**Hand-over after the visit to the rental firm**

They hire out assembly equipment to small electronics and appliance makers. They want a benchtop screwdriving robot that fetches screws from a feeder and drives them at points taught with a hand-held pendant. Hires last weeks. The machine travels by van, runs two shifts, and is used by people who have had an hour's training. It will be knocked, and screws will be dropped on it.

What they need:

- Travels of 300 x 300 x 100 mm. Screws may lie anywhere on a 250 x 250 mm field.
- Screws from M1 to M5, mostly M3 x 8 pan heads. Shut-off torque adjustable from 0.2 to 1.2 N m.
- One M3 screw every 2 s, fetching included.
- 5 kg of workpiece and fixture. The tool mounting must also carry 5 kg, for other tools later. Their fixtures are held by M5 screws.
- A taught point found again within 0.05 mm on each axis.
- At most 800 mm wide and 700 mm deep on the bench, with everything that moves or hangs on it.
- At most 70 kg, for two people.
- 220 V through an IEC C14 inlet, at most 500 W. Air at 0.4 to 0.6 MPa through 8 mm tube.
- An emergency stop to ISO 13850. Nothing may restart by itself, and the head must not fall when power goes.
- Their depot must be able to change a motor or the screwdriver without rewiring.

We expect 200 a year. It is a middle-priced product: the firm compares hire income with purchase price, but a machine that comes back broken costs it more.

Our side is a small machine-building workshop. At this volume there is no money for moulds or casting patterns, and a few fitters do all the assembly with hand tools.

## Design

## What the numbers ask for

The head's moving parts come to about 3 kg by estimate. With 5 kg of payload the lift raises 8 kg, or 78 N. Whatever carries the lift sideways moves about 12.7 kg. The work table with its load is about 7.7 kg.

The largest force isn't weight. It comes when a powered lift runs into the work and stalls, so frame and guides must bear that.

## Which part moves

| Choice | Option | Result at the brief's limits |
|---|---|---|
| Layout | **Fixed gantry, moving table** | The table drive moves 7.7 kg |
| | Moving gantry, fixed table | Beam, motor and uprights add about 12 kg to the 12.7 kg; 65 N then gives 2.6 m/s² instead of 8.4 |
| | Jointed arm | From 100 mm behind a 300 mm field the far corner is √(150² + 400²) = 427 mm away; 5 kg there is 21 N m, and precise reducers must be bought |
| Lift | **Ball screw, 10 mm lead** | 150 N at 250 mm/s |
| | Belt, 60 mm a turn | The same motor gives 65 N at 500 mm/s, less than the 78 N of weight |
| Pressing the screw | **Air cylinder through a spring** | 12 to 38 N from the spring, plus the driver's weight |
| | The lift alone | A missed hole takes the stall force, 640 N |

A moving table needs 300 + 300 mm of depth, which a 700 mm limit allows.

## Frame

Two 10 mm steel uprights are bolted to the ends of two aluminium cross members and hold a beam 440 x 124.5 x 15 mm. Gantry acceleration pushes the frame sideways, where the uprights are thinnest. At the 150 N holding force, with 271 mm free between cross member and beam, sway is 150 x 271³ / (12 x 210,000 x 18,600) = 0.06 mm, or about 0.07 mm with the cable window at the near upright's foot. Half the thickness would give eight times that.

The bit hangs 167 mm ahead of the beam's face. 12.7 kg there twists the beam and lowers the bit by about 0.1 mm at mid-span. This repeats, so teaching removes it.

Dowels locate the beam. It slides in sideways onto the near upright, and the far upright closes the frame. The dowel holes are held to 0.05 mm by jigs.

## Table and gantry drives

Both axes share one design: two 15 mm profile rails 72 mm apart, four ball blocks, and a 15 mm wide belt on 20-tooth pulleys. Sharing gives one set of tensioners, clamps and end blocks.

| Axis | Motor | Holding force | At full speed | Needed |
|---|---|---|---|---|
| Table | 1.2 N m | 1.2 / 0.00955 = 126 N, about 120 N after friction | 65 N | 7.7 kg, so 8.4 m/s² |
| Gantry | 2.8 N m, set to 1.6 of 3 A | about 150 N | 100 N | 12.7 kg, so 7.9 m/s² |
| Lift | 1.2 N m | about 640 N | 150 N | 78 N |

The gantry current is reduced to spare the belt when the axis stalls. A stalled lift loads each gantry rail with 640 x 167 / 72 = 1.5 kN, shared by two blocks.

Polyurethane buffers stand 2 mm beyond each stroke. At 500 mm/s they take 0.5 x 12.7 x 0.5² = 1.6 J.

Dropped screws must not reach the belt. A fixed sheet lies over the table's slot, and the saddle reaches round it with two ears to carry the table. The price is an overhang: the table's rear edge is 197 mm from the middle of the ears.

## Lift and driving head

The ball screw can be driven backwards by the load: 78 N on a 10 mm lead turn it with 78 x 0.01 / 2π = 0.12 N m. A power-off brake of 0.5 N m therefore sits on its lower end, under the lift's foot. On the motor it would act through the short belt, and a broken belt would free the lift. The screw hangs in two angular contact bearings at the top.

The cylinder's 16 mm bore gives 201 mm² x 0.4 MPa = 80 N at the lowest air pressure. The float spring takes up to 38 N of it and the return springs 29 N, which leaves 13 N for friction. The float spring follows the screw over 15 mm, enough for an M3 x 8.

With the cylinder vented, the driver's slide, about 1.2 kg, would sink 50 mm. Two return springs beside the cylinder hold it up with 15 N, against 12 N of weight. They hang on a pin through the cylinder's eye and pull at a yoke on the push rod, so that they take nothing from the force on the screw.

The 4 mm bit turns in a 4.5 mm bore that also carries the vacuum. Driver and nozzle therefore run on the same rail, each located by a lip against its ball block.

## Fetching screws within the same stroke

The feeder's disc offers each screw under the far end of the gantry stroke, 20 mm beyond the table. That leaves 280 mm over the table, and no fourth axis is needed. The feeder's stand stays 25 mm from the table's edge, so that a finger isn't trapped.

## Materials and how the pieces are made

| Pieces | Material | Process | What it asks of the shape |
|---|---|---|---|
| Shell, covers, hood | DC01, 1.2 to 2 mm | Laser, fold, powder coat | Open sections; a few welded seams |
| Floor | S235, 3 mm | Laser, fold, zinc | Threads for the electrical units made in a jig |
| Uprights | S235, 10 mm | Laser | Bolt and dowel holes drilled and reamed in a jig |
| Beam, bed, saddle, carriage, slide, table, head pieces | 6061-T6 | Milled from sawn block; saddle and slide anodised | Rounded pocket corners |
| Push rod, nozzle, collar, eye pin | Stainless 303 | Turned | |
| Idler axle; bush | 42CrMo4; phosphor bronze | Turned | Bearing seats, and bore with press seat, from one chucking |
| Controller board | FR4 | Etched, soldered | |

At 200 a year none of these needs a mould. Rails, ball screw, motors, drives, supplies, cylinder, screwdriver, feeder and pendant are bought.

## Cables, air and stopping

The wires and hoses of lift and head climb outside the near upright, run behind the beam in a drag chain and enter the lift's cover; those of the head arch on from a gland. Motors, brake and lift sensor have keyed couplers, and the screwdriver has a locking plug.

The stop button drops a contactor that cuts the stepper drives and the screwdriver. It also closes the brake, releases the valves and vents the cylinder. The contactor holds itself in, so only the reset button restores power.

## Building and servicing

1. Near upright, cross members and electrics go onto the floor.
2. The bed is built with its drive and bolted on; saddle, slot cover and table follow.
3. The finished beam slides in, and the far upright closes the frame.
4. The lift is built on the bench and screwed to the carriage.
5. Covers, head, shell and feeder follow.

For service, four screws release the shell, which slides forward under the table. To take it right off, its signal leads are unplugged and its earth lead is unscrewed. The table motor comes out through a hatch in the floor. One pinch screw releases the screwdriver, and a plugged hole admits a grease gun to the ball nut.

## Check against the brief

| Target | Verdict |
|---|---|
| Travels 300 x 300 x 100; field 250 x 250 | Met; the bit covers 300 x 280 of the table |
| M1 to M5 | Missed from M1 to M1.6: 0.15 N m, the driver's lowest setting, pulls 750 N on the 0.46 mm² of an M1, 1,600 MPa, and breaks the screw; an M1.6 still takes 370 MPa. M5 is only lightly clamped. The nozzle, bit and feeder disc fitted suit M3; other sizes need their own, so a set for each must come in the box. The small ones also need, if they bear 300 MPa, a second screwdriver that starts at about 0.15 x 300 / 1,600 = 0.03 N m; how much of that the bit's seal takes is to be tested |
| 0.2 to 1.2 N m | Met: 0.15 to 1.47 |
| 2 s a screw | Missed: four cylinder strokes 1.0 s, 16 turns at 1000 rpm 0.96 s, 150 mm of gantry each way 0.6 s, 70 mm of lift each way 0.56 s; 3.1 s before ramps. Work as high as the feeder saves the lift's share. Cylinder and screwdriver must also be twice as fast, which makes 0.5 + 0.48 + 0.6 = 1.6 s before ramps, but 2.1 s for the farthest screws, 270 mm away. So the gantry must be faster too; its drive and the ramps have to be worked out. At 6 A the screwdriver needs a larger 24 V supply, yet the 500 W bears it, as the axes stand meanwhile: (48 x 3 + 24 x 8) / 0.85 = 395 W with their motors at half current |
| 5 kg on table and tool; M5 fixtures | Drives suffice; M5 grid provided. The table plate alone sags about 0.2 mm for 100 N at the rear edge, and saddle and guides add to that; to be tested |
| 0.05 mm | To be tested; a full step is 0.3 mm, so the drives are set to sixteenths, 0.02 mm |
| 800 wide, 700 deep | To be checked with the guard; without it 703 with the feeder's cable, 608 with the table's sweep, which leaves 142 behind the back panel for the mains plug, less what the guard takes in front |
| 70 kg | To be checked with the guard; 60 without it, which leaves 10 for it |
| 220 V, 500 W | C14 inlet fitted. Power to be tested: (48 x 6 + 24 x 5) / 0.85 = 480 W at full load if the supplies reach 85% efficiency, but 510 W at 80%, so they must be chosen for at least 82% |
| Air 0.4 to 0.6 MPa, 8 mm tube | Met for the tube. Not shown for the cylinder: at 0.4 MPa it has 13 N for friction, less 2 N for each 0.01 MPa lost in filter and valves; if that's too little, it needs a 20 mm bore. The vacuum at 0.4 MPa is to be tested |
| Stop to ISO 13850, no restart | Functions built in; assessment to be done. The button still needs a yellow background, and the pendant a stop of its own unless the assessment spares it |
| Head doesn't fall | Met by the sums: when power goes, the brake holds the lift with 0.5 N m against 0.12, and the return springs hold the driver's slide with 15 N against 12 |
| Depot changes | Met by plugs and access; time to be tested |
| Two shifts, van transport, dropped screws, an hour's training | To be tested |
| Middle price | Not costed; parts and fitters' hours must be priced before release |

Other hazards stay open. While the lift is powered its brake is open, so a short belt that breaks then lets it fall: 78 N on 8 kg, and about 2 kg more for the screw's spin, give 7.8 m/s², or 100 mm in 0.16 s, before anyone can press the stop. So the screw needs an encoder by which the board closes the brake. The steppers have no encoders, so lost steps show only at the next homing; how often to home has to be worked out. The table is open, and the lift can press on a hand with 640 N. So it can't be hired out without a guard whose switch drops the contactor, at the cost of a reset and a homing after each opening; teaching with it open needs an enabling switch on the pendant and slow travel. The guard's frame and door have to be worked out within 800 x 700 mm and 10 kg.

The model that follows doesn't have the guard, the enabling switch, the pendant's stop, the button's yellow background, the screw's encoder, the sets for the other screws, the small screwdriver, or the faster cylinder, screwdriver and gantry drive for the 2 s with the larger supply. All of them hold up its release.

design.py (build123d, millimetres) builds the pieces and their assembly, and ends with product, the parts list, where each made piece names the folder of its shop programs. Its other words: bodies: what moves as one, the first standing still; joins: how the copies of a body hold; joints: a tree, each at 0 in the pose drawn; stops: copies that meet at the end of a range; couples: gears, screws, belts and cables; springs: their two ends; cables: drawn only; order: each copy with the way it comes from, and how far; show: about six seconds of the product at work; bends: pressed aside as the other moves; carries: the load of its use; yearly: how many are made in a year; spec: the ratings, loads, sizes and flows of such a product; drives: what moves each axis; tools: tool points with their payload; unit: two parts of one bought reducer or screw; tolerances: datums, sizes and fits that matter, by piece. Part 1 of 4:

FILE: design.py
"""Benchtop screwdriving robot: a moving table under a fixed gantry, strokes 300 x 300 x 100."""

import math
from collections import defaultdict, namedtuple
from functools import cache

from build123d import *


# ---- Base (origin on the bench, under the middle of the front lip)
DEPTH, HALF = 500, 260
BOTTOM, LIP, DECK, SLOPE = 15, 52, 130, 36
SHELL_T, COVER_T, FLANGE, SEAM = 2, 1.5, 18, 0.5
FLOOR_T, FLOOR_INSET, FLOOR_LIP = 3, 3, 36
FOOT_H, FOOT_Y = BOTTOM - FLOOR_T, 180
MEMBER_X, MEMBER_T, MEMBER_H = (140, 406, 470), 15, 80
MEMBER_WINDOWS, MEMBER_WINDOW_Z = ((-190, -85), (-55, 55), (85, 190)), (22, 67)
MEMBER_FLOOR_Y, MEMBER_END_Z, MEMBER_DOWEL_Z = 70, (17, 63), 40
HATCH, HATCH_OPENING, HATCH_SCREW_Y = (68, 86), 62, 38  # in the floor, under the table motor
SHELL_SCREW_Y, SHELL_SCREW_Z, GUIDE_X = (-150, 150), 28, 350
SLOT_X, SLOT_HALF = (60, 488), 63.5

# ---- Columns and beam
INNER, TOP, UPRIGHT_T = 220, 512, 10
NEAR_FRONT, FAR_FRONT = 377, 394
COLUMN_SCREW_Z = (145, 389)
HOOD_BOTTOM, HOOD_SCREW_Y = 365, (-180, 0, 180)
TIE_BAR = (12, 20)
DUCT_X, DUCT_Y = (424, 486), -245
DUCT_LOW_Z, DUCT_HIGH_Z = (98, 126), (393, 413)
BLUE_Y, BLUE_Z, BLUE_SIZE, BLUE_FLANGE = -180, 445.5, (50, 70, 73), 25

# ---- Profile rails, to the sizes of the Hiwin EG and MGN series
Guide = namedtuple("Guide", "name width height pitch rail_screw sink length wide high clear across along block_screw thread")
EG15 = Guide("EGH15SA on EGR15R", 15, 12.5, 60, 3, 4.5, 40, 34, 24, 4.5, 26, 0, 4, 6)
MG12 = Guide("MGN12C", 12, 8, 25, 3, 4.5, 35, 27, 13, 3, 20, 15, 3, 3.8)
MG15 = Guide("MGN15C", 15, 10, 40, 3, 4.5, 42, 32, 16, 4, 25, 20, 3, 4)

# ---- Belt axis, the same for table and gantry (x along the travel, z up from the plate's face)
STROKE, OVERRUN, RAIL_L, RAIL_Y, RAIL_THREAD_L, BLOCK_X = 300, 2, 408, 36, 10, 28
TO_BUFFER = STROKE / 2 + OVERRUN
CARRIAGE_L, CARRIAGE_T, CARRIAGE_TOP = 96, 8, EG15.high + 8
END_BUFFER_D, END_BUFFER_H, BUFFER_Y, BUFFER_Z = 10, 10, 10, EG15.high + CARRIAGE_T / 2
RECESS_X, RECESS_HALF = CARRIAGE_L / 2 - 5, 24  # where saddle and carriage meet the buffers
END_X, END_T, END_HALF, END_H = TO_BUFFER + RECESS_X + END_BUFFER_H, 8, 45, CARRIAGE_TOP + 2
END_FOOT_Y, END_TOP_Y, END_GRIP = 12, 30, 7.5
PULLEY_X, PULLEY_TEETH, BELT_PITCH, PULLEY_R = 180, 20, 3, 9.2  # HTD 3M
BELT_Z, BELT_T, BELT_SQUEEZE, SET_SCREW_Z = (2.5, 17.5), 1.2, 0.2, -4
TENSIONER_X, TENSIONER_W, TENSIONER_T = (-54, 21), 24, 6  # measured from the idler's axle
TENSIONER_SLOTS, TENSION_TRAVEL, LUG, JACK_Z = (-45, -27), (-8, 2), (6, 14, 12), 7
CLAMP_L, CLAMP_T, CLAMP_HANG_X, CLAMP_PINCH_X, CLAMP_PINCH_Z, HEEL_Z = 30, 8, 11, 4.5, 20, 22.2
JAW_L, JAW_T, JAW_TEETH, JAW_GROOVE = 22, 5, 7, (1.7, 1.1)
CLAMP_Y = PULLEY_R + BELT_T - BELT_SQUEEZE + CLAMP_T / 2
DATUM_X, DATUM_Y = 150, RAIL_Y + EG15.wide / 2  # the master rail's pins, and the side of its blocks
FLAG_X, FLAG_PITCH, FLAG_T = 38, 10, 1
SENSOR_X, SENSOR_PITCH = FLAG_X - STROKE / 2, 19
LEAD_DROP = 5  # the gantry sensor's lead runs below the flag's path
MOTOR_W, MOTOR_BOLTS, MOTOR_PILOT, MOTOR_FLANGE = 57, 47.14, 38.1, 5  # NEMA 23
SHAFT_D, SHAFT_L = 8, 30
SHORT_MOTOR, LONG_MOTOR = 56, 112

# ---- Table axis
BED_T, BED_HALF, BED_SCREW_Y, BED_DOWEL_Y = 12, 70, 62, 51
BED_X, BED_Z = 274, BOTTOM + MEMBER_H + BED_T
TABLE_AT, SADDLE_HALF = -9, 60
KEEL_FRONT, KEEL_Z, GUSSET_END = -56, 17, 20
EAR_L, EAR_Y, EAR_TOP, EAR_SCREWS = 70, (66, 75), 46, (55, 142)
EAR_X, FORK_HALF = -77, END_HALF + 2
FORK_ROOT = 2 - CARRIAGE_L / 2  # its round corners clear the end block over the buffers' whole stroke
TABLE, TABLE_OFFSET, TABLE_GRID = (300, 300, 8), 47, (32, 30, 8, 10)
SLOT_COVER_HALF = 64.5

# ---- Gantry axis
BEAM_X, BEAM_Z, BEAM_T = 411, 441, 15
BEAM_Y = (-50, BEAM_Z - HOOD_BOTTOM - COVER_T)
BEAM_BOLT_Y, BEAM_DOWEL_Y = (-38, 36, 58), (-23, 47)
GANTRY_AT, GANTRY_EDGES, RIB_TOP = -130, (-68, 60), 43
RIBS, RIB_SCREW_X, NOTCH = ((-68, -57), (43, 60)), 16, (-22, -56)
STRIP_Y = (-55, 41)
CHAIN_X, CHAIN_W, CHAIN_H, CHAIN_WALL = 457, 44, 15, 1.5
CHAIN_LOW, CHAIN_HIGH, CHAIN_LINK = 403, 499, (-6, 10)
TRAY_Y, TRAY_SCREW_Y, TRAY_SCREW_Z = (-50, 215), (0, 130), 378
ARM_NEAR, ARM_SCREW_X = -53, (-43, -35)
STRAP_W, STRAP_X, STRAP_Y = 38, 405, -40  # the ties that grip the cables at each end of the chain

# ---- Lift (origin at the foot of the back plate's front face)
LIFT_X, LIFT_Z, LIFT_RANGE = 358, 370, (-30 - OVERRUN, 70 + OVERRUN)
BACK_T, BACK_HALF, FOOT_T, BACK_TOP = 10, 54, 8, 252
Z_COVER_T, Z_COVER_R = 1.2, 4
Z_FRONT, Z_LOW_BACK, Z_BACK, Z_STEP, Z_TOP = -47, 13, 90, 149, 297
Z_HALF, Z_SEAM = BACK_HALF + Z_COVER_T, Z_FRONT + 20
Z_SCREW_Z = (20, 132, 244)
VENT_X, VENT_Z, VENT_PITCH, VENT_SIZE, VENTS = 46, 198, 15, (60, 3), 5
GLAND_AT, GLAND_D, GLAND_H, LOOM_SLEEVE = (28, -28), 32, 25, (14, 16, 33)
Z_RAIL_Y, Z_RAIL_L, Z_RAIL_Z, Z_DATUM_Z = 34, 180, 99, (34, 164)
SLIDE_Z, SLIDE_H, SLIDE_HALF, SLIDE_T, Z_BLOCK_X = 79, 72, 49, 13, 18.5
SCREW_X, SCREW_D, LEAD = -18, 12, 10
NUT_D, NUT_L, NUT_FLANGE, NUT_BOLTS = 24, 30, 10, 32  # SFU1210
RIB_X, RIB_W, RIB_Z, TOOL_SCREW_Z = -51, 10, (47, 104), (57, 95)
SHELF_Z, SHELF_H, SHELF_HALF, SHELF_SCREW_Y, CAP_T, CAP_SCREW_Y = 220, 20, 48, (-40, -24, 24, 40), 3, 16
Z_MOTOR_X, Z_PLATE_T, Z_PLATE_HALF, Z_PLATE_SCREW_Y, Z_PULLEY_Z = 54, 10, 32, 20, 264
FOOT_SCREW_Y, Z_BUFFER_X, Z_SENSOR_Z, Z_BACK_SCREW_Y = 26.5, -20, 202, 12
COLLAR_H, BEARING_PROUD, LID_POST_AT, STOP_POST_Y = 4, 0.2, (-27, 40), 43
FOOT_DOWEL_Y, SHELF_DOWEL_Y, TOOL_DOWEL_Z = 42, 32, 70
BUFFER_D, BUFFER_H, GREASE_HOLE = 12, 8, 10
FOOT_BUFFER_D, FOOT_BUFFER_H, FOOT_BUFFER_PROUD, FOOT_POCKET = 10, 5, 3, 16
BRAKE_D, BRAKE_L, BRAKE_W, BRAKE_FLANGE, BRAKE_PITCH, BRAKE_HUB, TAIL_L = 40, 30, 44, 4, 36, (6, 12, 18), 26
BRAKE_WAY = (-40, -46)  # the brake's lead runs down in front of the slide and through the foot

# ---- Head (origin at the foot of the head plate's front face)
PLATE_T, PLATE_HALF, PLATE_H = 12, 40, 243
HEAD_X, HEAD_Z = RIB_X - PLATE_T, -78
BIT_AT, ROD_AT, HEAD_RAIL_Y, HEAD_RAIL_L = (-51, 20), (-22, -22), 17, 170
FEED_RANGE, FLOAT, SLEEVE = (-37, 13), 15, 8
DRIVER_BLOCK_Z, NOZZLE_BLOCK_Z, HEAD_DATUM_Z = 112, 60, (25, 145)
PERCH_Z, PERCH_SCREW_Y = (156, 166), (-32, -10)
BRACKET_Z, BRACKET_FRONT = (46, 58), -70
POST_Y, POST_Z = (36, 64), (86, 128)
GRIP_D, CLAMP_H, CLAMP_HALF, CLAMP_NEAR, CLAMP_FAR, PINCH_Y, SLIT = 30, 18, 23, -3, 50, 43, 2
CLAMP_SCREWS = [(BIT_AT[0] + s * 14, 3) for s in (-1, 1)]
LEG_Z, LEG_T, LEG_FRONT, LEG_HALF = (-33, -20), 10, -60, 18
PORT_Y, PORT_Z, BIT_BORE = 30, -26, 4.5
SEAL_T, SEAL_SCREWS = 2, [(-37, BIT_AT[1] + s * 6) for s in (-1, 1)]
CLAMP_SINK, PINCH_SINK = 6, 12
SEAL_GROOVE = (7.5, 1.2)  # O-ring 4 x 1.5
SPRING_TOP, COUPLING_H, ROD_END, CYLINDER_PORT_Z = 107, 18, 115, (11, 92)
NOZZLE_TIP, BIT_TIP = -69, -66
FILTER_Y, FILTER_Z = -33, (170, 201)
SWITCH, SWITCH_Z, SWITCH_PITCH, SWITCH_GAP = (26.5, 8, 18), dict(depth=15, raised=47), 10.5, 0.8
SPLITTER_Z, SPLITTER_T, SPLITTER_PITCH = (185, 225), 10, 20
FLOAT_SPRING = dict(wire=1.4, outer=14, active_coils=11, free_length=56, fitted_length=SPRING_TOP - BRACKET_Z[1])
SLEEVE_SPRING = dict(wire=0.5, outer=6, active_coils=8, free_length=20, fitted_length=16)
YOKE, RETURN_Y, EYE_Z, EYE_PIN_R = (38, 12, 2), 15.5, PERCH_Z[1] + 113, 2.98
RETURN_SPRING = dict(wire=0.7, outer=6, active_coils=120, free_length=94, fitted_length=EYE_Z - EYE_PIN_R - SPRING_TOP - COUPLING_H - YOKE[2])  # a tension spring, wound with 2 N of initial tension

# ---- Presenter (origin under the middle of its front face) and pendant (origin on the column, level with the holster's rim)
PRESENTER_AT, PRESENTER_HALF, PRESENTER_L = (253.5, 183), 67.5, 195
PRESENTER_STEP, PRESENTER_H, PRESENTER_FEET = (65, 93), 173, 10
STAND_T, STAND_SCREWS = 8, [(x, y) for x in (-35, 35) for y in (12, 52)]
FENCE_X, FENCE_T, FENCE_H, FENCE_L, FENCE_FOOT_Y, FENCE_SCREW_Y, FENCE_SCREW_Z = 78, 10, 28, 202, (45, 170), (18, 150), 22
STOP_X, STOP_SIZE, STOP_PITCH = 55.5, (21, 8, 31), 10
PENDANT_X, PENDANT_Z, PENDANT_T = (NEAR_FRONT + DEPTH) / 2, 381, 37.5
HOLSTER_T, HOLSTER_H, HOLSTER_HALF, HOLSTER_GAP, HOLSTER_SCREW_PITCH = 3, 21, 48.5, 39, 11
HOLSTER_PLAY, HOLSTER_LEAD = 2.5, (1.5, 4)
PENDANT_RIM, KEYPAD_SUNK = 8, 1
KEY, KEY_X, KEY_Z, SCREEN, SCREEN_Z = (13, 10), (-23, -7.7, 7.7, 23), (18, 4, -10, -24, -38, -50, -62, -74), (68, 52), 64
LEAD_ROOT, PENDANT_SOCKET = (20, -6, 40), (395, 250)  # the ends of the pendant's cord: in its back, and inside the near column

# ---- Electrics on the floor and in the walls
BOARD, BOARD_AT, BOARD_T, BOARD_EDGE, STANDOFF_H = (100, 160), (158, -238), 1.6, 5, 10
SUPPLY_AT, LOGIC_AT, RELAY_AT, FUSES_AT, DRIVER_UNIT_AT = (270, 160), (78, 148), (215, 78), (328, 84), (334, -74)
DRIVE_AT = dict(lift=(334, -198), gantry=(334, -160), table=(334, -122))
VALVES_AT, EJECTOR_AT, DUMP_AT = (438, -130), (424, 110), (446, 96)
EARTH_AT = {"inlet": (438, 200), "back panel": (453, 168), "shell": (372, 232)}  # a stud in the floor for each lead
BACK_EARTH, SHELL_EARTH = (DEPTH, 168, 100), (330, HALF, 40)
DRIVE_L, RELAY_L, FUSES_L, VALVES_L, EJECTOR_L, DUMP_L, TAB = 104, 58, 84, 90, 50, 32, 5
DRIVE_H, DRIVER_UNIT_H, RELAY_H, FUSES_H, DUMP_H = 75, 40, 57, 35, 50
FUSE_X = dict(board=-28, driver=-14, table=0, gantry=14, lift=28)
INLET_AT, INLET_CUTOUT, INLET_PITCH = (DEPTH, 138, 60), (47, 28), 62  # IEC 60320 C14
PANEL_D = 16
COUPLERS = {"Motor coupler": (6, 11, 44), "Lead coupler": (3, 8, 28)}  # lead, body and length
REGULATOR_Z = (235, 265)
SOCKETS = {
    "pendant": (92, 24), "lift drive": (92, 40), "gantry home": (92, 54), "brake": (92, 65), "gantry drive": (92, 78), "lift home": (92, 91), "head": (92, 104), "table drive": (92, 118), "driver": (92, 140),
    "supply": (22, 151), "relay": (37, 151), "presenter": (52, 151), "valves": (66, 151), "vacuum": (80, 151),
    "start": (8, 18), "reset": (8, 32), "stop": (8, 46), "table home": (8, 62), "buzzer": (8, 78), "spare in": (8, 94), "spare out": (8, 110), "air": (8, 125),
}

# ---- Screws: pitch, clearance hole, cap head, counterbore and its depth
PITCH = {3: 0.5, 4: 0.7, 5: 0.8, 6: 1, 8: 1.25}
CLEAR = {3: 3.4, 4: 4.5, 5: 5.5, 6: 6.6, 8: 9}
HEAD = {3: 5.5, 4: 7, 5: 8.5, 6: 10, 8: 13}
SINK = {3: 6.5, 4: 8, 5: 9.5, 6: 11}
DEEP = {3: 3.3, 4: 4.4, 5: 5.2}
WASHER = {4: (4.3, 9, 0.8), 5: (5.3, 10, 1)}
PRESS, SLIP = -0.02, 0.03  # reamed holes for dowels ISO 2338 m6
DOWEL_POSITION = 0.05  # between beam and uprights, held by jigs with hardened bushes
REAM_LEAD, KEY_HOLE, DATUM_PROUD = 0.3, 4.5, 2
CLINCH = {3: (4.2, 6.3, 1.5), 4: (5.4, 7.9, 2), 5: (6.4, 8.7, 2)}

X, Y, Z = Vector(1, 0, 0), Vector(0, 1, 0), Vector(0, 0, 1)
CUT, STANDING, HANGING = Mode.SUBTRACT, (Align.CENTER, Align.CENTER, Align.MIN), (Align.CENTER, Align.CENTER, Align.MAX)
BOTH = (-1, 1)


# ======================================================================== features
def seat(at, normal=Z, along=None):
    """The place at a point of a face, with z along the face's outward normal."""
    return Plane(origin=at, z_dir=normal, x_dir=along).location


def span(half, middle=0):
    return middle - half, middle + half


def slab(x, y, z, mode=Mode.ADD, r=0, about=Axis.Z):
    """A block between limits, with its edges along one axis rounded."""
    body = Solid.make_box(*(max(v) - min(v) for v in (x, y, z)), Plane((min(x), min(y), min(z))))
    add(body.fillet(r, body.edges().filter_by(about)) if r else body, mode=mode)


def boss(spots, normal, d, length):
    with Locations(*[seat(p, normal) for p in spots]):
        Cylinder(d / 2, length, align=STANDING)


def drill(spots, normal, d, depth):
    with Locations(*[seat(p, normal) for p in spots]):
        Cylinder(d / 2, depth, align=HANGING, mode=CUT)


def tap(spots, normal, size, depth, through=False):
    """A tapped hole; a blind one has its core drilled two pitches further."""
    drill(spots, normal, size, depth)
    if not through:
        drill(spots, normal, size - PITCH[size], depth + 2 * PITCH[size])


def counterbore(spots, normal, size, thickness, depth=None):
    drill(spots, normal, CLEAR[size], thickness)
    drill(spots, normal, SINK[size], depth or DEEP[size])


def bore(spots, normal, d, depth, lead=0.5):
    """A seat with a lead-in."""
    drill(spots, normal, d, depth)
    with Locations(*[seat(p, normal) for p in spots]):
        Cone(d / 2 - 0.5, d / 2 + lead, lead + 0.5, align=HANGING, mode=CUT)


def ream(spots, normal, d, depth):
    bore(spots, normal, d, depth, REAM_LEAD)


def datum_holes(spots, normal):
    """For two pins 4 x 8, against which a master rail is pushed."""
    ream(spots, normal, 4 + PRESS, 8 - DATUM_PROUD)


def outline(points, r=0, corners=None):
    """A polygon, with all its corners or those listed by number rounded."""
    with BuildSketch() as sketch:
        add(Face(Wire.make_polygon(points)))
        for k in (range(len(points)) if corners is None else corners) if r else ():
            fillet(sketch.vertices().sort_by_distance(points[k])[0], r)
    return sketch.sketch


def oblong(length, width, at=(0, 0), angle=0):
    with BuildSketch() as sketch:
        with Locations(at):
            SlotOverall(length, width, rotation=angle)
    return sketch.sketch


def hexagon(flats, z0, z1, mode=Mode.ADD):
    with BuildSketch(Plane.XY.offset(z0)) as sketch:
        RegularPolygon(flats / 2, 6, major_radius=False)
    extrude(sketch.sketch, z1 - z0, mode=mode)


def spin(profile, mode=Mode.ADD):
    """A body of revolution about z, from (radius, z) corners."""
    revolve(Plane.XZ * outline(profile), Axis.Z, mode=mode)


def beside(path, t):
    """The path moved t to its left."""
    points = [Vector(p) for p in path]
    normals = [Z.cross(b - a).normalized() for a, b in zip(points, points[1:])]
    return [p + (m + n) * (t / (1 + m.dot(n))) for p, m, n in zip(points, normals[:1] + normals, normals + normals[-1:])]


def folded(path, t, r=None):
    """The section of a sheet folded along a path, with the metal to its left and an inside radius of one thickness."""
    right, left, r = [Vector(p) for p in path], beside(path, t), r or t
    with BuildSketch() as sketch:
        add(Face(Wire.make_polygon(right + left[::-1])))
        for k in range(1, len(right) - 1):
            turns_left = (right[k] - right[k - 1]).cross(right[k + 1] - right[k]).Z > 0
            fillet(sketch.vertices().sort_by_distance(right[k])[0], r + t * turns_left)
            fillet(sketch.vertices().sort_by_distance(left[k])[0], r + t * (not turns_left))
    return sketch.sketch


def along_x(sketch, x, mode=Mode.ADD):
    extrude(Plane.YZ.offset(x[0]) * sketch, x[1] - x[0], dir=X, mode=mode)


def along_y(sketch, y, mode=Mode.ADD):
    extrude(Plane.XZ.offset(-y[0]) * sketch, y[1] - y[0], dir=Y, mode=mode)


def along_z(sketch, z, mode=Mode.ADD):
    extrude(Plane.XY.offset(z[0]) * sketch, z[1] - z[0], dir=Z, mode=mode)


def level(spots, z):
    return [(x, y, z) for x, y, *_ in spots]


def shifted(spots, by):
    return [Vector(p) + by for p in spots]


# ======================================================================== standard parts
@cache
def make_cap_screw(d, length):
    with BuildPart() as part:
        spin([(0, -length), (0.39 * d, -length), (d / 2, 0.11 * d - length), (d / 2, 0), (HEAD[d] / 2, 0), (HEAD[d] / 2, 0.9 * d), (HEAD[d] / 2 - 0.1 * d, d), (0, d)])
        hexagon({3: 2.5, 4: 3, 5: 4, 6: 5, 8: 6}[d], 0.45 * d, d, CUT)
    return part.part


@cache
def make_button_screw(d, length):
    r, h = 0.95 * d, 0.55 * d
    with BuildPart() as part:
        with BuildSketch(Plane.XZ):
            with BuildLine():
                Polyline((0.4 * r, h), (0, h), (0, -length), (0.39 * d, -length), (d / 2, 0.11 * d - length), (d / 2, 0), (r, 0), (r, 0.15 * h))
                RadiusArc((r, 0.15 * h), (0.4 * r, h), -1.3 * r)
            make_face()
        revolve(axis=Axis.Z)
        hexagon({3: 2, 4: 2.5}[d], 0.4 * h, h, CUT)
    return part.part


def make_set_screw(d, length):
    with BuildPart() as part:
        spin([(0, -length), (0.39 * d, -length), (d / 2, 0.11 * d - length), (d / 2, 0), (0, 0)])
        hexagon(d / 2, -d / 2, 0, CUT)
    return part.part


def make_shoulder_screw(length):
    with BuildPart() as part:
        spin([(0, -length - 5), (1.5, -length - 5), (1.5, -length), (1.98, -length), (1.98, 0), (3.5, 0), (3.5, 3), (0, 3)])
        hexagon(2, 1, 3, CUT)
    return part.part


def make_nut(d, flats, height):
    with BuildPart() as part:
        hexagon(flats, 0, height)
        spin([(d / 2, 0), (flats / 2, 0), (0.6 * flats, 0.06 * flats), (0.6 * flats, height - 0.06 * flats), (flats / 2, height), (d / 2, height)], Mode.INTERSECT)
    return part.part


def make_spacer(d, flats, length):
    """A hexagon with a stud below and a tapped hole above."""
    with BuildPart() as part:
        hexagon(flats, 0, length)
        boss([(0, 0, 0)], -Z, d, 2 * d)
        drill([(0, 0, length)], Z, d, 3 * d)
    return part.part


def make_ring(inside, outside, height):
    """Washers, bearing rings, standoffs and the room of a coil spring."""
    with BuildPart() as part:
        spin([(inside / 2, 0), (outside / 2, 0), (outside / 2, height), (inside / 2, height)])
    return part.part


def make_spring(sizes):
    return make_ring(sizes["outer"] - 2 * sizes["wire"], sizes["outer"], sizes["fitted_length"])


def make_pin(d, length, lead=0.5):
    with BuildPart() as part:
        spin([(0, 0), (d / 2 - lead, 0), (d / 2, lead), (d / 2, length - lead), (d / 2 - lead, length), (0, length)])
    return part.part


def make_clinch_nut(d):
    shank, body, height = CLINCH[d]
    with BuildPart() as part:
        spin([(d / 2, -0.9), (shank / 2, -0.9), (shank / 2, 0), (body / 2, 0), (body / 2, height), (d / 2, height)])
    return part.part


def make_e_clip():
    with BuildPart() as part:
        spin([(2, 0), (4.5, 0), (4.5, 0.7), (2, 0.7)])
        slab((0, 5), span(1.7), (0, 0.7), CUT)
    return part.part


def make_o_ring():
    with BuildPart() as part:
        Torus(2.75, 0.75)
    return part.part


def make_buffer(d, height, thread, stud):
    """A rubber or polyurethane pad on a threaded stud: buffers and feet."""
    with BuildPart() as part:
        spin([(0, -stud), (thread / 2, -stud), (thread / 2, 0), (d / 2, 0), (d / 2, height - 0.1 * d), (0.4 * d, height), (0, height)])
    return part.part


# ======================================================================== guides and drives
def rail_holes(guide, length):
    count = math.ceil((length - 20) / guide.pitch)
    return [(k - (count - 1) / 2) * guide.pitch for k in range(count)]


def block_holes(guide, x, y):
    return sorted({(x + s * guide.along / 2, y + t * guide.across / 2) for s in BOTH for t in BOTH})


def rail_section(guide, play=0):
    w, h = guide.width / 2 + play, guide.height
    side = [(w, 0), (w, h - 3.6 + play), (w - 1, h - 2.6 + play), (w - 1, h - 2.2 - play), (w, h - 1.2 - play), (w, h + play)]
    return outline(side + [(-y, z) for y, z in side[::-1]])


def make_rail(guide, length):
    with BuildPart() as part:
        along_x(rail_section(guide), span(length / 2))
        spots = [(x, 0, guide.height) for x in rail_holes(guide, length)]
        drill(spots, Z, guide.rail_screw + 0.5, guide.height)
        drill(spots, Z, HEAD[guide.rail_screw] + 0.5, guide.sink)
    return part.part


def make_block(guide):
    with BuildPart() as part:
        slab(span(guide.length / 2 - 6), span(guide.wide / 2), (guide.clear, guide.high))
        slab(span(guide.length / 2), span(guide.wide / 2 - 0.5), (guide.clear, guide.high - 0.5), r=1, about=Axis.X)  # end caps with wipers
        along_x(rail_section(guide, 0.04), span(guide.length / 2), CUT)
        drill(level(block_holes(guide, 0, 0), guide.high), Z, guide.block_screw, guide.thread)
    return part.part


def motor_bolts(x, z):
    return [(x + s * MOTOR_BOLTS / 2, t * MOTOR_BOLTS / 2, z) for s in BOTH for t in BOTH]


def make_motor(length):
    with BuildPart() as part:
        slab(span(MOTOR_W / 2), span(MOTOR_W / 2), (-length, 0), r=4)
        for x, y, _ in motor_bolts(0, 0):
            slab(span(10, x * 1.2), span(10, y * 1.2), (-length, -MOTOR_FLANGE), CUT, r=4)
        boss([(0, 0, 0)], Z, MOTOR_PILOT, 1.6)
        drill(motor_bolts(0, 0), Z, 5, MOTOR_FLANGE)
        drill([(0, 0, 1.6)], Z, SHAFT_D + 0.06, 46.7)
    return part.part


def make_rotor():
    with BuildPart() as part:
        spin([(0, -45), (SHAFT_D / 2, -45), (SHAFT_D / 2, SHAFT_L - 0.5), (SHAFT_D / 2 - 0.5, SHAFT_L), (0, SHAFT_L)])
        slab((SHAFT_D / 2 - 0.5, SHAFT_D), span(SHAFT_D), (3, SHAFT_L), CUT)
    return part.part


def toothed_rim(flanged=True):
    low, high = BELT_Z[0] - 0.5, BELT_Z[1] + 0.5
    spin([(0, low), (PULLEY_R, low), (PULLEY_R, high), (0, high)])
    with PolarLocations(PULLEY_R - 0.3, PULLEY_TEETH):
        Cylinder(0.95, high, align=STANDING, mode=CUT)
    if flanged:
        boss([(0, 0, low - 1), (0, 0, high)], Z, 25, 1)


def make_pulley(shaft, flanged=True):
    with BuildPart() as part:
        toothed_rim(flanged)
        boss([(0, 0, 2)], -Z, 18, 10.5)
        drill([(0, 0, 19)], Z, shaft + 0.02, 27.5)
        for way in (X, Y):
            drill([way * 9 + Z * SET_SCREW_Z], way, 4, 9)
    return part.part


def make_idler():
    with BuildPart() as part:
        toothed_rim()
        drill([(0, 0, 19)], Z, 9, 18)
        for z, normal in ((19, Z), (1, -Z)):
            bore([(0, 0, z)], normal, 10.99, 5, 0.3)  # bearing 685, N7
    return part.part


def make_belt(centres):
    with BuildPart() as part:
        along_z(oblong(centres + 2 * (PULLEY_R + BELT_T), 2 * (PULLEY_R + BELT_T)), BELT_Z)
        along_z(oblong(centres + 2 * PULLEY_R, 2 * PULLEY_R), BELT_Z, CUT)
    return part.part


def sensor_holes(x, y, z):
    return [(x + s * SENSOR_PITCH / 2, y, z) for s in BOTH]


def make_sensor():
    with BuildPart() as part:
        slab(span(13), span(6.7), (0, 3), r=2)
        slab(span(3.5), span(6.7), (3, 15.5))
        slab(span(3.5), span(2.5), (6.5, 15.5), CUT)
        drill(sensor_holes(0, 0, 3), Z, CLEAR[3], 3)
    return part.part


# ======================================================================== belt axis
RAIL_SCREWS = [(x, s * RAIL_Y) for x in rail_holes(EG15, RAIL_L) for s in BOTH]
END_SCREWS = [(s * (END_X + END_T / 2), t * END_FOOT_Y) for s in BOTH for t in BOTH]
COVER_SCREWS = [(s * (END_X + END_T / 2), t * END_TOP_Y) for s in BOTH for t in BOTH]
BUFFER_SEATS = [(END_T / 2, s * BUFFER_Y, BUFFER_Z) for s in BOTH]
TENSIONER_SCREWS = [(PULLEY_X + x, 0, 0) for x in TENSIONER_SLOTS]
RAIL_DATUMS = [(s * DATUM_X, -RAIL_Y - EG15.width / 2 - 2, 0) for s in BOTH]
BLOCKS = [(s * BLOCK_X, t * RAIL_Y) for t in BOTH for s in BOTH]
BLOCK_SCREWS = [p for x, y in BLOCKS for p in block_holes(EG15, x, y)]
HANG_SCREWS = [(s * CLAMP_HANG_X, CLAMP_Y) for s in BOTH]
FLAG_SCREWS = [(FLAG_X + s * FLAG_PITCH / 2, SADDLE_HALF, BUFFER_Z) for s in BOTH]
SENSOR_Y = SADDLE_HALF + FLAG_T / 2
BED_SCREWS = [(x - BED_X, s * BED_SCREW_Y) for x in MEMBER_X for s in BOTH]
BED_DOWELS = [(MEMBER_X[1] - BED_X, s * BED_DOWEL_Y, -BED_T) for s in BOTH]
EAR_HOLES = [(s * EAR_SCREWS[0] / 2, t * EAR_SCREWS[1] / 2) for s in BOTH for t in BOTH]
EAR_DOWELS = [(0, t * EAR_SCREWS[1] / 2) for t in BOTH]
RIB_SCREWS = [(s * RIB_SCREW_X, sum(rib) / 2) for rib in RIBS for s in BOTH]
RIB_DOWELS = [(0, sum(rib) / 2, RIB_TOP) for rib in RIBS]


def axis_plate(half, thickness):
    """What bed and beam share: the seats of rails, motor, tensioner, end blocks and sensor."""
    pocket = [PULLEY_X + x + travel for x, travel in zip(TENSIONER_X, TENSION_TRAVEL)]
    slab(pocket, span(TENSIONER_W / 2 + 0.1), (-TENSIONER_T, 0), CUT, r=4.5)
    tap(level(TENSIONER_SCREWS, -TENSIONER_T), Z, 4, thickness - TENSIONER_T, True)
    tap(level(RAIL_SCREWS, 0), Z, EG15.rail_screw, RAIL_THREAD_L)  # for Hiwin EGR15R rails
    drill(level(RAIL_SCREWS, 0), Z, EG15.rail_screw - PITCH[EG15.rail_screw], thickness)
    datum_holes(RAIL_DATUMS, Z)
    bore([(-PULLEY_X, 0, -thickness)], -Z, MOTOR_PILOT + 0.1, thickness)  # NEMA 23 pilot
    drill([(-half, 0, SET_SCREW_Z)], -X, KEY_HOLE, half - PULLEY_X)  # a key reaches the pulley's set screws
    tap(motor_bolts(-PULLEY_X, 0), Z, 4, thickness, True)
    counterbore(level(END_SCREWS, -thickness), -Z, 4, thickness, thickness - END_GRIP)
    tap(sensor_holes(SENSOR_X, SENSOR_Y, 0), Z, 3, 7)


def make_bed():
    half = END_X + END_T + 2
    with BuildPart() as part:
        slab(span(half), span(BED_HALF), (-BED_T, 0), r=3)
        axis_plate(half, BED_T)
        drill(level(BED_SCREWS, 0), Z, CLEAR[5], BED_T)
        ream(BED_DOWELS, -Z, 5 + SLIP, BED_T)
    return part.part


def make_beam():
    with BuildPart() as part:
        slab(span(INNER), BEAM_Y, (-BEAM_T, 0))
        axis_plate(INNER, BEAM_T)
        for s in BOTH:
            tap([(s * INNER, y, -BEAM_T / 2) for y in BEAM_BOLT_Y], s * X, 8, 17.5)
            ream([(s * INNER, y, -BEAM_T / 2) for y in BEAM_DOWEL_Y], s * X, 5 + SLIP, 8)
        tap([(x, BEAM_Y[1], -BEAM_T / 2) for x in HOOD_SCREW_Y], Y, 4, 8)
        tap([(x, BEAM_Z - TRAY_SCREW_Z, 0) for x in TRAY_SCREW_Y], Z, 4, BEAM_T, True)
    return part.part


def make_end_block():
    with BuildPart() as part:
        slab(span(END_T / 2), span(END_HALF), (0, END_H))
        tap([(0, s * END_FOOT_Y, 0) for s in BOTH], -Z, 4, 10)
        tap([(0, s * END_TOP_Y, END_H) for s in BOTH], Z, 4, 8)
        tap(BUFFER_SEATS, X, 4, END_T, True)
        drill([(END_T / 2, 0, JACK_Z)], X, CLEAR[4], END_T)
    return part.part


def make_tensioner():
    """Pushed inward, it lets the belt over the idler's flange; a jack screw in its lug draws it out to 35 N a strand."""
    (inward, outward), end = TENSION_TRAVEL, TENSIONER_X[1]
    with BuildPart() as part:
        slab(TENSIONER_X, span(TENSIONER_W / 2), (-TENSIONER_T, 0), r=5)
        slab((end - LUG[0], end), span(LUG[1] / 2), (0, LUG[2]))
        for x in TENSIONER_SLOTS:
            along_z(oblong(CLEAR[4] + outward - inward, CLEAR[4], (x - (inward + outward) / 2, 0)), (-TENSIONER_T, 0), CUT)
        bore([(0, 0, 0)], Z, 8, TENSIONER_T, 0.3)  # H7
        tap([(end, 0, JACK_Z)], X, 4, LUG[0], True)
    return part.part


CLIP_Z = (19.15, 19.9)
IDLER_AXLE = [(0, -5.8), (3.7, -5.8), (4.015, -5.3), (4.015, 0), (5, 0), (5, 0.5), (3.4, 0.5), (3.4, 1), (2.495, 1),
              (2.495, CLIP_Z[0]), (2, CLIP_Z[0]), (2, CLIP_Z[1]), (2.495, CLIP_Z[1]), (2.495, 21.1), (2.1, 21.5), (1, 21.5), (0.1, 19.95), (0, 19.95)]


def make_idler_axle():
    """Pressed into the tensioner; seats for two bearings 685 and a groove for a DIN 6799 clip of 4."""
    with BuildPart() as part:
        spin(IDLER_AXLE)
    return part.part


IDLER_SPACER = [(2.55, 0), (3.4, 0), (3.4, 8), (2.55, 8)]


def make_idler_spacer():
    with BuildPart() as part:
        spin(IDLER_SPACER)
    return part.part


def make_belt_clamp():
    """The pinch screws pull between heel and belt, so that the jaw levers onto the belt."""
    face, back = span(CLAMP_T / 2, CLAMP_Y)
    with BuildPart() as part:
        slab(span(CLAMP_L / 2), (face, back), (2, EG15.high))
        slab(span(CLAMP_L / 2), (PULLEY_R, face), (HEEL_Z, EG15.high))
        tap([(s * CLAMP_PINCH_X, face, CLAMP_PINCH_Z) for s in BOTH], -Y, 3, CLAMP_T, True)
        tap(level(HANG_SCREWS, EG15.high), Z, 4, 10)
    return part.part


def make_belt_jaw():
    """Its grooves are 0.2 narrower than an HTD 3M tooth, and wedge it."""
    width, depth = JAW_GROOVE
    with BuildPart() as part:
        slab(span(JAW_L / 2), (PULLEY_R - JAW_T, PULLEY_R), (2, EG15.high - 0.2))
        for k in range(JAW_TEETH):
            along_y(oblong(20, width, ((k - JAW_TEETH // 2) * BELT_PITCH, BELT_Z[1] - 9.3), 90), (PULLEY_R - depth, PULLEY_R), CUT)
        drill([(s * CLAMP_PINCH_X, PULLEY_R, CLAMP_PINCH_Z) for s in BOTH], Y, 3.2, JAW_T)
    return part.part


def make_flag():
    with BuildPart() as part:
        along_y(outline([(-9.5, 9), (9.5, 9), (9.5, CARRIAGE_TOP), (-9.5, CARRIAGE_TOP)], 1), (0, FLAG_T))
        drill([(s * FLAG_PITCH / 2, FLAG_T, BUFFER_Z) for s in BOTH], Y, CLEAR[3], FLAG_T)
    return part.part


def carriage_holes():
    """What saddle and carriage share: the recesses for the buffers, and the holes for ball blocks, belt clamp and flag."""
    for s in BOTH:
        slab((s * RECESS_X, s * CARRIAGE_L), span(RECESS_HALF), (EG15.high, CARRIAGE_TOP), CUT, r=6.5)
    spots = BLOCK_SCREWS + HANG_SCREWS
    drill(level(spots, CARRIAGE_TOP), Z, CLEAR[4], CARRIAGE_T)
    drill(level(spots, RIB_TOP), Z, SINK[4], RIB_TOP - CARRIAGE_TOP + DEEP[4])
    tap(FLAG_SCREWS, Y, 3, 5)


def make_saddle():
    """Its fork passes the end block, and its ears reach up round the slot cover; four M5 on 142 x 55 and two dowels of 5 take the table.
    Gussets and two keels carry the fork, and the near keel is the datum for the master rail's blocks."""
    with BuildPart() as part:
        (front, ear), (inside, outside), end = span(EAR_L / 2, EAR_X), EAR_Y, CARRIAGE_L / 2
        side = [(FORK_ROOT, -FORK_HALF), (front, -FORK_HALF), (front, -outside), (ear, -outside), (GUSSET_END, -SADDLE_HALF), (end, -SADDLE_HALF)]
        along_z(outline(side + [(x, -y) for x, y in side[::-1]], 6.5, (0, 4, 7, 11)), (KEEL_Z, CARRIAGE_TOP))
        slab((front, KEEL_FRONT), span(outside), (KEEL_Z, EG15.high + 1), CUT)  # clears the deck by 2
        slab((KEEL_FRONT, end), (-DATUM_Y, DATUM_Y + 0.5), (KEEL_Z, EG15.high), CUT)
        for s in BOTH:
            slab((KEEL_FRONT, end), (s * SADDLE_HALF, s * outside), (KEEL_Z, EG15.high + 1), CUT)
            slab((front, ear), (s * inside, s * outside), (CARRIAGE_TOP, EAR_TOP))
        carriage_holes()
        tap(shifted(level(EAR_HOLES, EAR_TOP), X * EAR_X), Z, 5, 11)
        ream(shifted(level(EAR_DOWELS, EAR_TOP), X * EAR_X), Z, 5 + PRESS, 6)
    return part.part


def make_table():
    length, width, thickness = TABLE
    mounts, dowels = (shifted(level(spots, thickness), X * -TABLE_OFFSET) for spots in (EAR_HOLES, EAR_DOWELS))
    grid = [place.position + Z * thickness for place in GridLocations(*TABLE_GRID).locations]
    with BuildPart() as part:
        slab(span(length / 2), span(width / 2), (0, thickness), r=2)
        tap([p for p in grid if min((p - q).length for q in mounts + dowels) > 12], Z, 5, thickness, True)
        counterbore(mounts, Z, 5, thickness)
        drill(dowels, Z, 5 + SLIP, thickness)
    return part.part


def make_table_cover():
    """Lies over the table's slot; its rear end is turned down to keep fingers out."""
    half, top = END_X + END_T, END_H + COVER_T
    with BuildPart() as part:
        along_y(folded([(half + 4, DECK - BED_Z + 1), (half + 4, top), (-half, top)], COVER_T), span(SLOT_COVER_HALF))
        fillet(part.edges().filter_by(Axis.Z).group_by(Axis.X)[0], 2)
        drill(level(COVER_SCREWS, top), Z, CLEAR[4], COVER_T)
    return part.part


def make_beam_strip():
    """Guards the gantry's belt; it slides out past the far column."""
    with BuildPart() as part:
        slab(span(INNER - SEAM), STRIP_Y, (END_H, END_H + COVER_T), r=2)
        drill(level(COVER_SCREWS, END_H + COVER_T), Z, CLEAR[4], COVER_T)
    return part.part


def make_carriage():
    """Two ribs reach round the beam's strip to the Z unit; the cables pass through the notch."""
    (x0, x1), (y0, y1) = span(CARRIAGE_L / 2), GANTRY_EDGES
    with BuildPart() as part:
        along_z(outline([(x0, y1), (x0, NOTCH[1]), NOTCH, (NOTCH[0], y0), (x1, y0), (x1, y1)], 3.5, [2]), (EG15.high, RIB_TOP))
        slab((x0, x1), (RIBS[0][1], RIBS[1][0]), (CARRIAGE_TOP, RIB_TOP), CUT)
        slab((x0, x1), (NOTCH[1], -DATUM_Y), (EG15.high - 3, EG15.high))  # datum for the master rail's blocks
        carriage_holes()
        tap(level(RIB_SCREWS, RIB_TOP), Z, 5, 13)
        ream(RIB_DOWELS, Z, 5 + PRESS, 6)
        tap([(x, NOTCH[1], BUFFER_Z) for x in ARM_SCREW_X], -Y, 3, 6)
    return part.part


CHAIN_SCREWS = [(CHAIN_X + s * 10, sum(CHAIN_LINK) / 2) for s in BOTH]
ARM_X, ARM_Z = BEAM_X - BUFFER_Z, BEAM_Z - NOTCH[1]
CHAIN_BEND = (TO_BUFFER + GANTRY_AT) / 2 + CHAIN_LINK[1]


def make_chain_arm():
    """Rides on the carriage and carries the moving end of the drag chain over the beam."""
    step, seat_z, back = BEAM_X + BEAM_T - 4, CHAIN_HIGH - CHAIN_H / 2 - COVER_T, CHAIN_X + CHAIN_W / 2
    with BuildPart() as part:
        along_y(folded([(ARM_X - 4, ARM_Z), (step, ARM_Z), (step + ARM_Z - seat_z, seat_z), (back, seat_z)], COVER_T), (ARM_NEAR, CHAIN_LINK[1]))
        slab((0, BEAM_X - EG15.high + 6), (NOTCH[0] - 4, CARRIAGE_L), (seat_z, TOP), CUT)
        drill([(ARM_X, y, ARM_Z) for y in ARM_SCREW_X], -Z, CLEAR[3], COVER_T)
        drill(level(CHAIN_SCREWS, seat_z), -Z, CLINCH[3][0], COVER_T)
        slab(span(2.5, STRAP_X), span(1, ARM_NEAR + STRAP_W + 1), (ARM_Z, TOP), CUT)
    return part.part


def make_chain_tray():
    back, top = BEAM_X + BEAM_T, CHAIN_LOW - CHAIN_H / 2
    with BuildPart() as part:
        along_y(folded([(CHAIN_X + CHAIN_W / 2 + 2, top), (back, top), (back, TRAY_SCREW_Z - 8)], COVER_T), TRAY_Y)
        drill([(back, y, TRAY_SCREW_Z) for y in TRAY_SCREW_Y], -X, CLEAR[4], COVER_T)
        drill(level(CHAIN_SCREWS, top), Z, CLEAR[3], COVER_T)
        for s in BOTH:
            slab(span(1, CHAIN_X + s * (STRAP_W / 2 + 1)), span(2.5, STRAP_Y), (top - COVER_T, top), CUT)
    return part.part


def make_chain_tie():
    """Drawn round the cables and the sheet that they lie on."""
    half, top = STRAP_W / 2, COVER_T + 6
    with BuildPart() as part:
        slab(span(half + 1), span(1.8), (-1, top + 1), r=0.9, about=Axis.Y)
        slab(span(half), span(1.8), (0, top), CUT)
        slab((half + 0.5, half + 4), span(2.5), (top - 4, top + 1))
    return part.part


def chain_side(half):
    """The side view of a band that reaches half to each side of the chain's pitch line."""
    middle, r = (CHAIN_LOW + CHAIN_HIGH) / 2, (CHAIN_HIGH - CHAIN_LOW) / 2
    with BuildSketch() as sketch:
        with Locations((CHAIN_BEND, middle)):
            Circle(r + half)
            Circle(r - half, mode=CUT)
            Rectangle(2 * r, 3 * r, align=(Align.MAX, Align.CENTER), mode=CUT)
        for start, z in ((CHAIN_LINK[0], CHAIN_LOW), (CHAIN_LINK[1] + GANTRY_AT, CHAIN_HIGH)):
            with Locations((start, z)):
                Rectangle(CHAIN_BEND - start, 2 * half, align=(Align.MIN, Align.CENTER))
    return sketch.sketch


FIXED_SEATS, MOVING_SEATS = (level(CHAIN_SCREWS, z - CHAIN_H / 2) for z in (CHAIN_LOW, CHAIN_HIGH))


def make_chain():
    with BuildPart() as part:
        along_x(chain_side(CHAIN_H / 2), span(CHAIN_W / 2, CHAIN_X))
        along_x(chain_side(CHAIN_H / 2 - CHAIN_WALL), span(CHAIN_W / 2 - CHAIN_WALL, CHAIN_X), CUT)
        for y in range(GANTRY_AT + 25, int(CHAIN_BEND), 20):  # gaps between the links' cross bars
            slab(span(CHAIN_W / 2 - CHAIN_WALL, CHAIN_X), span(5, y), span(CHAIN_H / 2, CHAIN_HIGH), CUT)
        drill(FIXED_SEATS, -Z, CLEAR[3], CHAIN_WALL)
    return part.part


def make_chain_end():
    with BuildPart() as part:
        slab(span(CHAIN_W / 2, CHAIN_X), CHAIN_LINK, span(CHAIN_H / 2, CHAIN_HIGH))
        slab(span(CHAIN_W / 2 - CHAIN_WALL, CHAIN_X), CHAIN_LINK, (CHAIN_HIGH - CHAIN_H / 2 + CHAIN_WALL, CHAIN_HIGH + CHAIN_H / 2), CUT)
        drill(MOVING_SEATS, -Z, CLEAR[3], CHAIN_WALL)
    return part.part


# ======================================================================== base
DECK_PATH = [(DEPTH, DECK), (SLOPE, DECK), (0, LIP), (0, BOTTOM)]
SLOPE_NORMAL = Vector(LIP - DECK, 0, SLOPE).normalized()
FRONT_SCREWS, BACK_SCREWS = ([Vector(x, y, SHELL_SCREW_Z) for y in SHELL_SCREW_Y] for x in (0, DEPTH))
DECK_SCREWS = [Vector(DEPTH - FLANGE + 7, y, DECK) for y in SHELL_SCREW_Y]
GUIDE_STUDS = [(GUIDE_X, s * (HALF - FLANGE - 3)) for s in BOTH]
STAND_NUTS = shifted(level(STAND_SCREWS, DECK), Vector(PRESENTER_AT))
INLET_SCREWS = [Vector(INLET_AT) + Y * (s * INLET_PITCH / 2) for s in BOTH]
PANEL = {  # what sits in a 16 mm hole of the shell or the back panel: its place and the wall's normal
    "start": ((SLOPE / 2, 180, (LIP + DECK) / 2), SLOPE_NORMAL),
    "reset": ((SLOPE / 2, 210, (LIP + DECK) / 2), SLOPE_NORMAL),
    "stop": ((0, 238, (BOTTOM + LIP) / 2), -X),
    "presenter": ((300, HALF, 70), Y),
    "spare in": ((DEPTH, -34, 71), X),
    "spare out": ((DEPTH, 0, 71), X),
    "buzzer": ((DEPTH, 34, 71), X),
    "air": ((DEPTH, 190, 108), X),
}
ON_BACK = [name for name, (_, normal) in PANEL.items() if normal == X]


def tab_holes(at, length, way=X):
    return [Vector(at) + way * (s * (length / 2 + TAB)) for s in BOTH]


BOARD_HOLES = [(x, y) for x in (BOARD_EDGE, BOARD[0] - BOARD_EDGE) for y in (BOARD_EDGE, BOARD[1] - BOARD_EDGE)] + [(x, BOARD[1] / 2) for x in span(30, BOARD[0] / 2)]
STANDOFFS = shifted(BOARD_HOLES, Vector(BOARD_AT))
SUPPLY_HOLES = [(s * 75, t * 25, 0) for s in BOTH for t in BOTH]
LOGIC_HOLES = [(0, s * 39, 0) for s in BOTH]
UNIT_SCREWS = [p for at in (*DRIVE_AT.values(), DRIVER_UNIT_AT) for p in tab_holes(at, DRIVE_L)]
UNIT_SCREWS += tab_holes(RELAY_AT, RELAY_L) + tab_holes(FUSES_AT, FUSES_L)
UNIT_SCREWS += tab_holes(VALVES_AT, VALVES_L, Y) + tab_holes(EJECTOR_AT, EJECTOR_L, Y) + tab_holes(DUMP_AT, DUMP_L, Y)
HATCH_X = BED_X - PULLEY_X
HATCH_SCREWS = [(HATCH_X, s * HATCH_SCREW_Y, FOOT_H) for s in BOTH]
FEET = [(x, s * FOOT_Y) for x in MEMBER_X[::2] for s in BOTH]
MEMBER_SCREWS = [(x, s * MEMBER_FLOOR_Y) for x in MEMBER_X for s in BOTH]

def make_floor():
    """Its two upturned edges take the screws of the shell and the back panel."""
    front, back = SHELL_T, DEPTH - SHELL_T
    with BuildPart() as part:
        along_y(folded([(front, FLOOR_LIP), (front, FOOT_H), (back, FOOT_H), (back, FLOOR_LIP)], FLOOR_T), span(INNER - 2))
        slab((4 * FLOOR_T, DEPTH - 4 * FLOOR_T), span(HALF - FLOOR_INSET), (FOOT_H, BOTTOM), r=3)
        supplies = (shifted(SUPPLY_HOLES, Vector(SUPPLY_AT)), CLEAR[4]), (shifted(LOGIC_HOLES, Vector(LOGIC_AT)), CLEAR[3])
        for spots, d in ((FEET, CLEAR[8]), (MEMBER_SCREWS, CLEAR[5]), *supplies, (STANDOFFS, 4.2), ([*EARTH_AT.values(), *GUIDE_STUDS], 5)):
            drill([(p.X, p.Y, BOTTOM) for p in map(Vector, spots)], Z, d, FLOOR_T)
        drill(BACK_SCREWS, X, CLINCH[4][0], DEPTH)
        tap(shifted(UNIT_SCREWS, Z * BOTTOM) + level(HATCH_SCREWS, BOTTOM), Z, 3, FLOOR_T, True)
        slab(span(HATCH_OPENING / 2, HATCH_X), span(HATCH_OPENING / 2), (FOOT_H, BOTTOM), CUT, r=3)
        for k in range(12):  # air for the supplies and the drives
            for x, y in ((22, -150), (160, -10)):
                along_z(oblong(120, 4, (x + 9 * k, y), 90), (FOOT_H, BOTTOM), CUT)
    return part.part


def make_hatch():
    """The table motor comes out through the floor."""
    with BuildPart() as part:
        slab(span(HATCH[0] / 2), span(HATCH[1] / 2), (-COVER_T, 0), r=3)
        drill([(0, s * HATCH_SCREW_Y, 0) for s in BOTH], Z, CLEAR[3], COVER_T)
    return part.part


def make_member():
    with BuildPart() as part:
        slab(span(MEMBER_T / 2), span(INNER), (0, MEMBER_H))
        for y in MEMBER_WINDOWS:
            slab(span(MEMBER_T / 2), y, MEMBER_WINDOW_Z, CUT, r=10, about=Axis.X)
        tap([(0, s * BED_SCREW_Y, MEMBER_H) for s in BOTH], Z, 5, 10)
        ream([(0, s * BED_DOWEL_Y, MEMBER_H) for s in BOTH], Z, 5 + PRESS, 6)
        tap([(0, s * MEMBER_FLOOR_Y, 0) for s in BOTH], -Z, 5, 11)
        tap([(0, s * FOOT_Y, 0) for s in BOTH], -Z, 8, 14)
        for s in BOTH:
            tap([(0, s * INNER, z) for z in MEMBER_END_Z], s * Y, 6, 17)
            ream([(0, s * INNER, MEMBER_DOWEL_Z)], s * Y, 5 + SLIP, 8)
    return part.part


def panel_holes(*names):
    for name in names:
        drill([PANEL[name][0]], PANEL[name][1], PANEL_D + 0.2, SHELL_T)


def make_deck():
    """Front lip, slope and top in one sheet. Its slot is open at the back, so that the shell slides off forward under the table."""
    with BuildPart() as part:
        along_y(folded(DECK_PATH, SHELL_T), span(HALF))
        for s, front in ((-1, NEAR_FRONT), (1, FAR_FRONT)):
            slab((front - SEAM, DEPTH), (s * (INNER - SEAM), s * HALF), (BOTTOM, DECK), CUT)
        slab((SLOT_X[0], 2 * DEPTH), span(SLOT_HALF), (DECK - SHELL_T, DECK), CUT, r=2)
        panel_holes("start", "reset", "stop")
        drill(STAND_NUTS, Z, CLINCH[5][0], SHELL_T)
        drill(DECK_SCREWS, Z, CLEAR[4], SHELL_T)
        drill(FRONT_SCREWS, -X, CLEAR[4], SHELL_T)
    return part.part


def make_back_panel():
    """Carries the inlet and the sockets; the deck rests on its flange."""
    top, wall = DECK - SHELL_T, (DEPTH - SHELL_T, DEPTH)
    with BuildPart() as part:
        along_y(folded([(DEPTH, BOTTOM), (DEPTH, top), (DEPTH - FLANGE, top)], SHELL_T), span(INNER - SEAM))
        slab(SLOT_X, span(SLOT_HALF), (top - SHELL_T, top), CUT, r=2)
        slab(wall, span(INLET_CUTOUT[0] / 2, INLET_AT[1]), span(INLET_CUTOUT[1] / 2, INLET_AT[2]), CUT, r=2, about=Axis.X)
        for k in range(12):  # warm air from the drives
            along_x(oblong(50, 3, (9 * k - 190, 85), 90), wall, CUT)
        panel_holes(*ON_BACK)
        drill(INLET_SCREWS, X, CLINCH[4][0], SHELL_T)
        drill(shifted(DECK_SCREWS, Z * -SHELL_T), Z, CLINCH[4][0], SHELL_T)
        drill(BACK_SCREWS, X, CLEAR[4], SHELL_T)
        drill([BACK_EARTH], X, 5, SHELL_T)
    return part.part


def make_side(s):
    """Fits inside the deck's folds and is welded to them; its flange slides on the floor, beside a guide stud. s is -1 for the near side."""
    top, back, edge = DECK - SHELL_T, (NEAR_FRONT if s < 0 else FAR_FRONT) - SEAM, s * (HALF - FLANGE)
    path = [(s * HALF, top), (s * HALF, BOTTOM), (edge, BOTTOM)]
    with BuildPart() as part:
        along_x(folded(path[::-s], SHELL_T), (0, back))
        along_y(outline([Vector(back, BOTTOM), Vector(back, top), *beside(DECK_PATH, SHELL_T)[1:]], SHELL_T, (2, 3)), span(HALF), Mode.INTERSECT)
        along_z(outline([(back - 12, edge), (back, edge), (back, edge + 4 * s)]), (BOTTOM, BOTTOM + SHELL_T), CUT)  # lead-in
        if s > 0:
            panel_holes("presenter")
            drill([SHELL_EARTH], Y, 5, SHELL_T)
    return part.part


def make_near_side():
    return make_side(-1)


def make_far_side():
    return make_side(1)


# ======================================================================== columns
EDGE_Y = INNER + UPRIGHT_T / 2
HOLSTER_Z = [PENDANT_Z - HOLSTER_H / 2 + s * HOLSTER_SCREW_PITCH / 2 for s in BOTH]
TIE_X, TIE_Z = DEPTH - COVER_T - TIE_BAR[0] / 2, TOP - 2 * COVER_T - 0.5 - TIE_BAR[1] / 2
MEMBER_BOLTS = [(x, BOTTOM + z) for x in MEMBER_X[1:] for z in MEMBER_END_Z]
BEAM_BOLTS, BEAM_DOWELS = ([(BEAM_X + BEAM_T / 2, BEAM_Z - y) for y in ys] for ys in (BEAM_BOLT_Y, BEAM_DOWEL_Y))
MOTOR_LEAD, SENSOR_LEAD = (480, BEAM_Z), (BEAM_X - 8, BEAM_Z - SENSOR_Y)
UPRIGHT_DOWELS = BEAM_DOWELS + [(x, BOTTOM + MEMBER_DOWEL_Z) for x in MEMBER_X[1:]]
KEY_WAY = {-1: (BEAM_X - SET_SCREW_Z, BEAM_Z), 1: (BEAM_X - JACK_Z, BEAM_Z)}  # to the gantry's set screws and its jack screw


def on_wall(spots, y):
    return [(x, y, z) for x, z in spots]


def column_screws(s):
    """The x, normal and heights of the screws in a column's front and back."""
    if s < 0:
        return (NEAR_FRONT, -X, (*COLUMN_SCREW_Z, *HOLSTER_Z)), (DEPTH, X, (*COLUMN_SCREW_Z, *HOLSTER_Z))
    return (FAR_FRONT, -X, COLUMN_SCREW_Z), (DEPTH, X, (*COLUMN_SCREW_Z, *REGULATOR_Z))


def make_upright(s):
    face, y = s * (INNER + UPRIGHT_T), sorted((s * INNER, s * (INNER + UPRIGHT_T)))
    with BuildPart() as part:
        slab((column_screws(s)[0][0] + COVER_T, DEPTH - COVER_T), y, (BOTTOM, TOP - COVER_T))
        for spots, d in ((MEMBER_BOLTS + [(TIE_X, TIE_Z), KEY_WAY[s]], CLEAR[6]), (BEAM_BOLTS, CLEAR[8])):
            drill(on_wall(spots, face), s * Y, d, UPRIGHT_T)
        ream(on_wall(UPRIGHT_DOWELS, face), s * Y, 5 + PRESS, UPRIGHT_T)
        for x, normal, heights in column_screws(s):
            tap([Vector(x, s * EDGE_Y, z) - normal * COVER_T for z in heights], normal, 4, 9)
        if s < 0:  # the ways of the cables and hoses
            slab(DUCT_X, y, DUCT_LOW_Z, CUT, r=5, about=Axis.Y)
            slab((DUCT_X[0] - 2, DUCT_X[0] + 34), y, (30, DUCT_LOW_Z[0] - 10), CUT, r=5, about=Axis.Y)
            slab((DUCT_X[0] + 10, DUCT_X[1]), y, DUCT_HIGH_Z, CUT, r=5, about=Axis.Y)
            for spot, d in ((MOTOR_LEAD, 14), (SENSOR_LEAD, 12), (PENDANT_SOCKET, PANEL_D + 0.2)):
                drill(on_wall([spot], face), s * Y, d, UPRIGHT_T)
    return part.part


def make_near_upright():
    return make_upright(-1)


def make_far_upright():
    return make_upright(1)
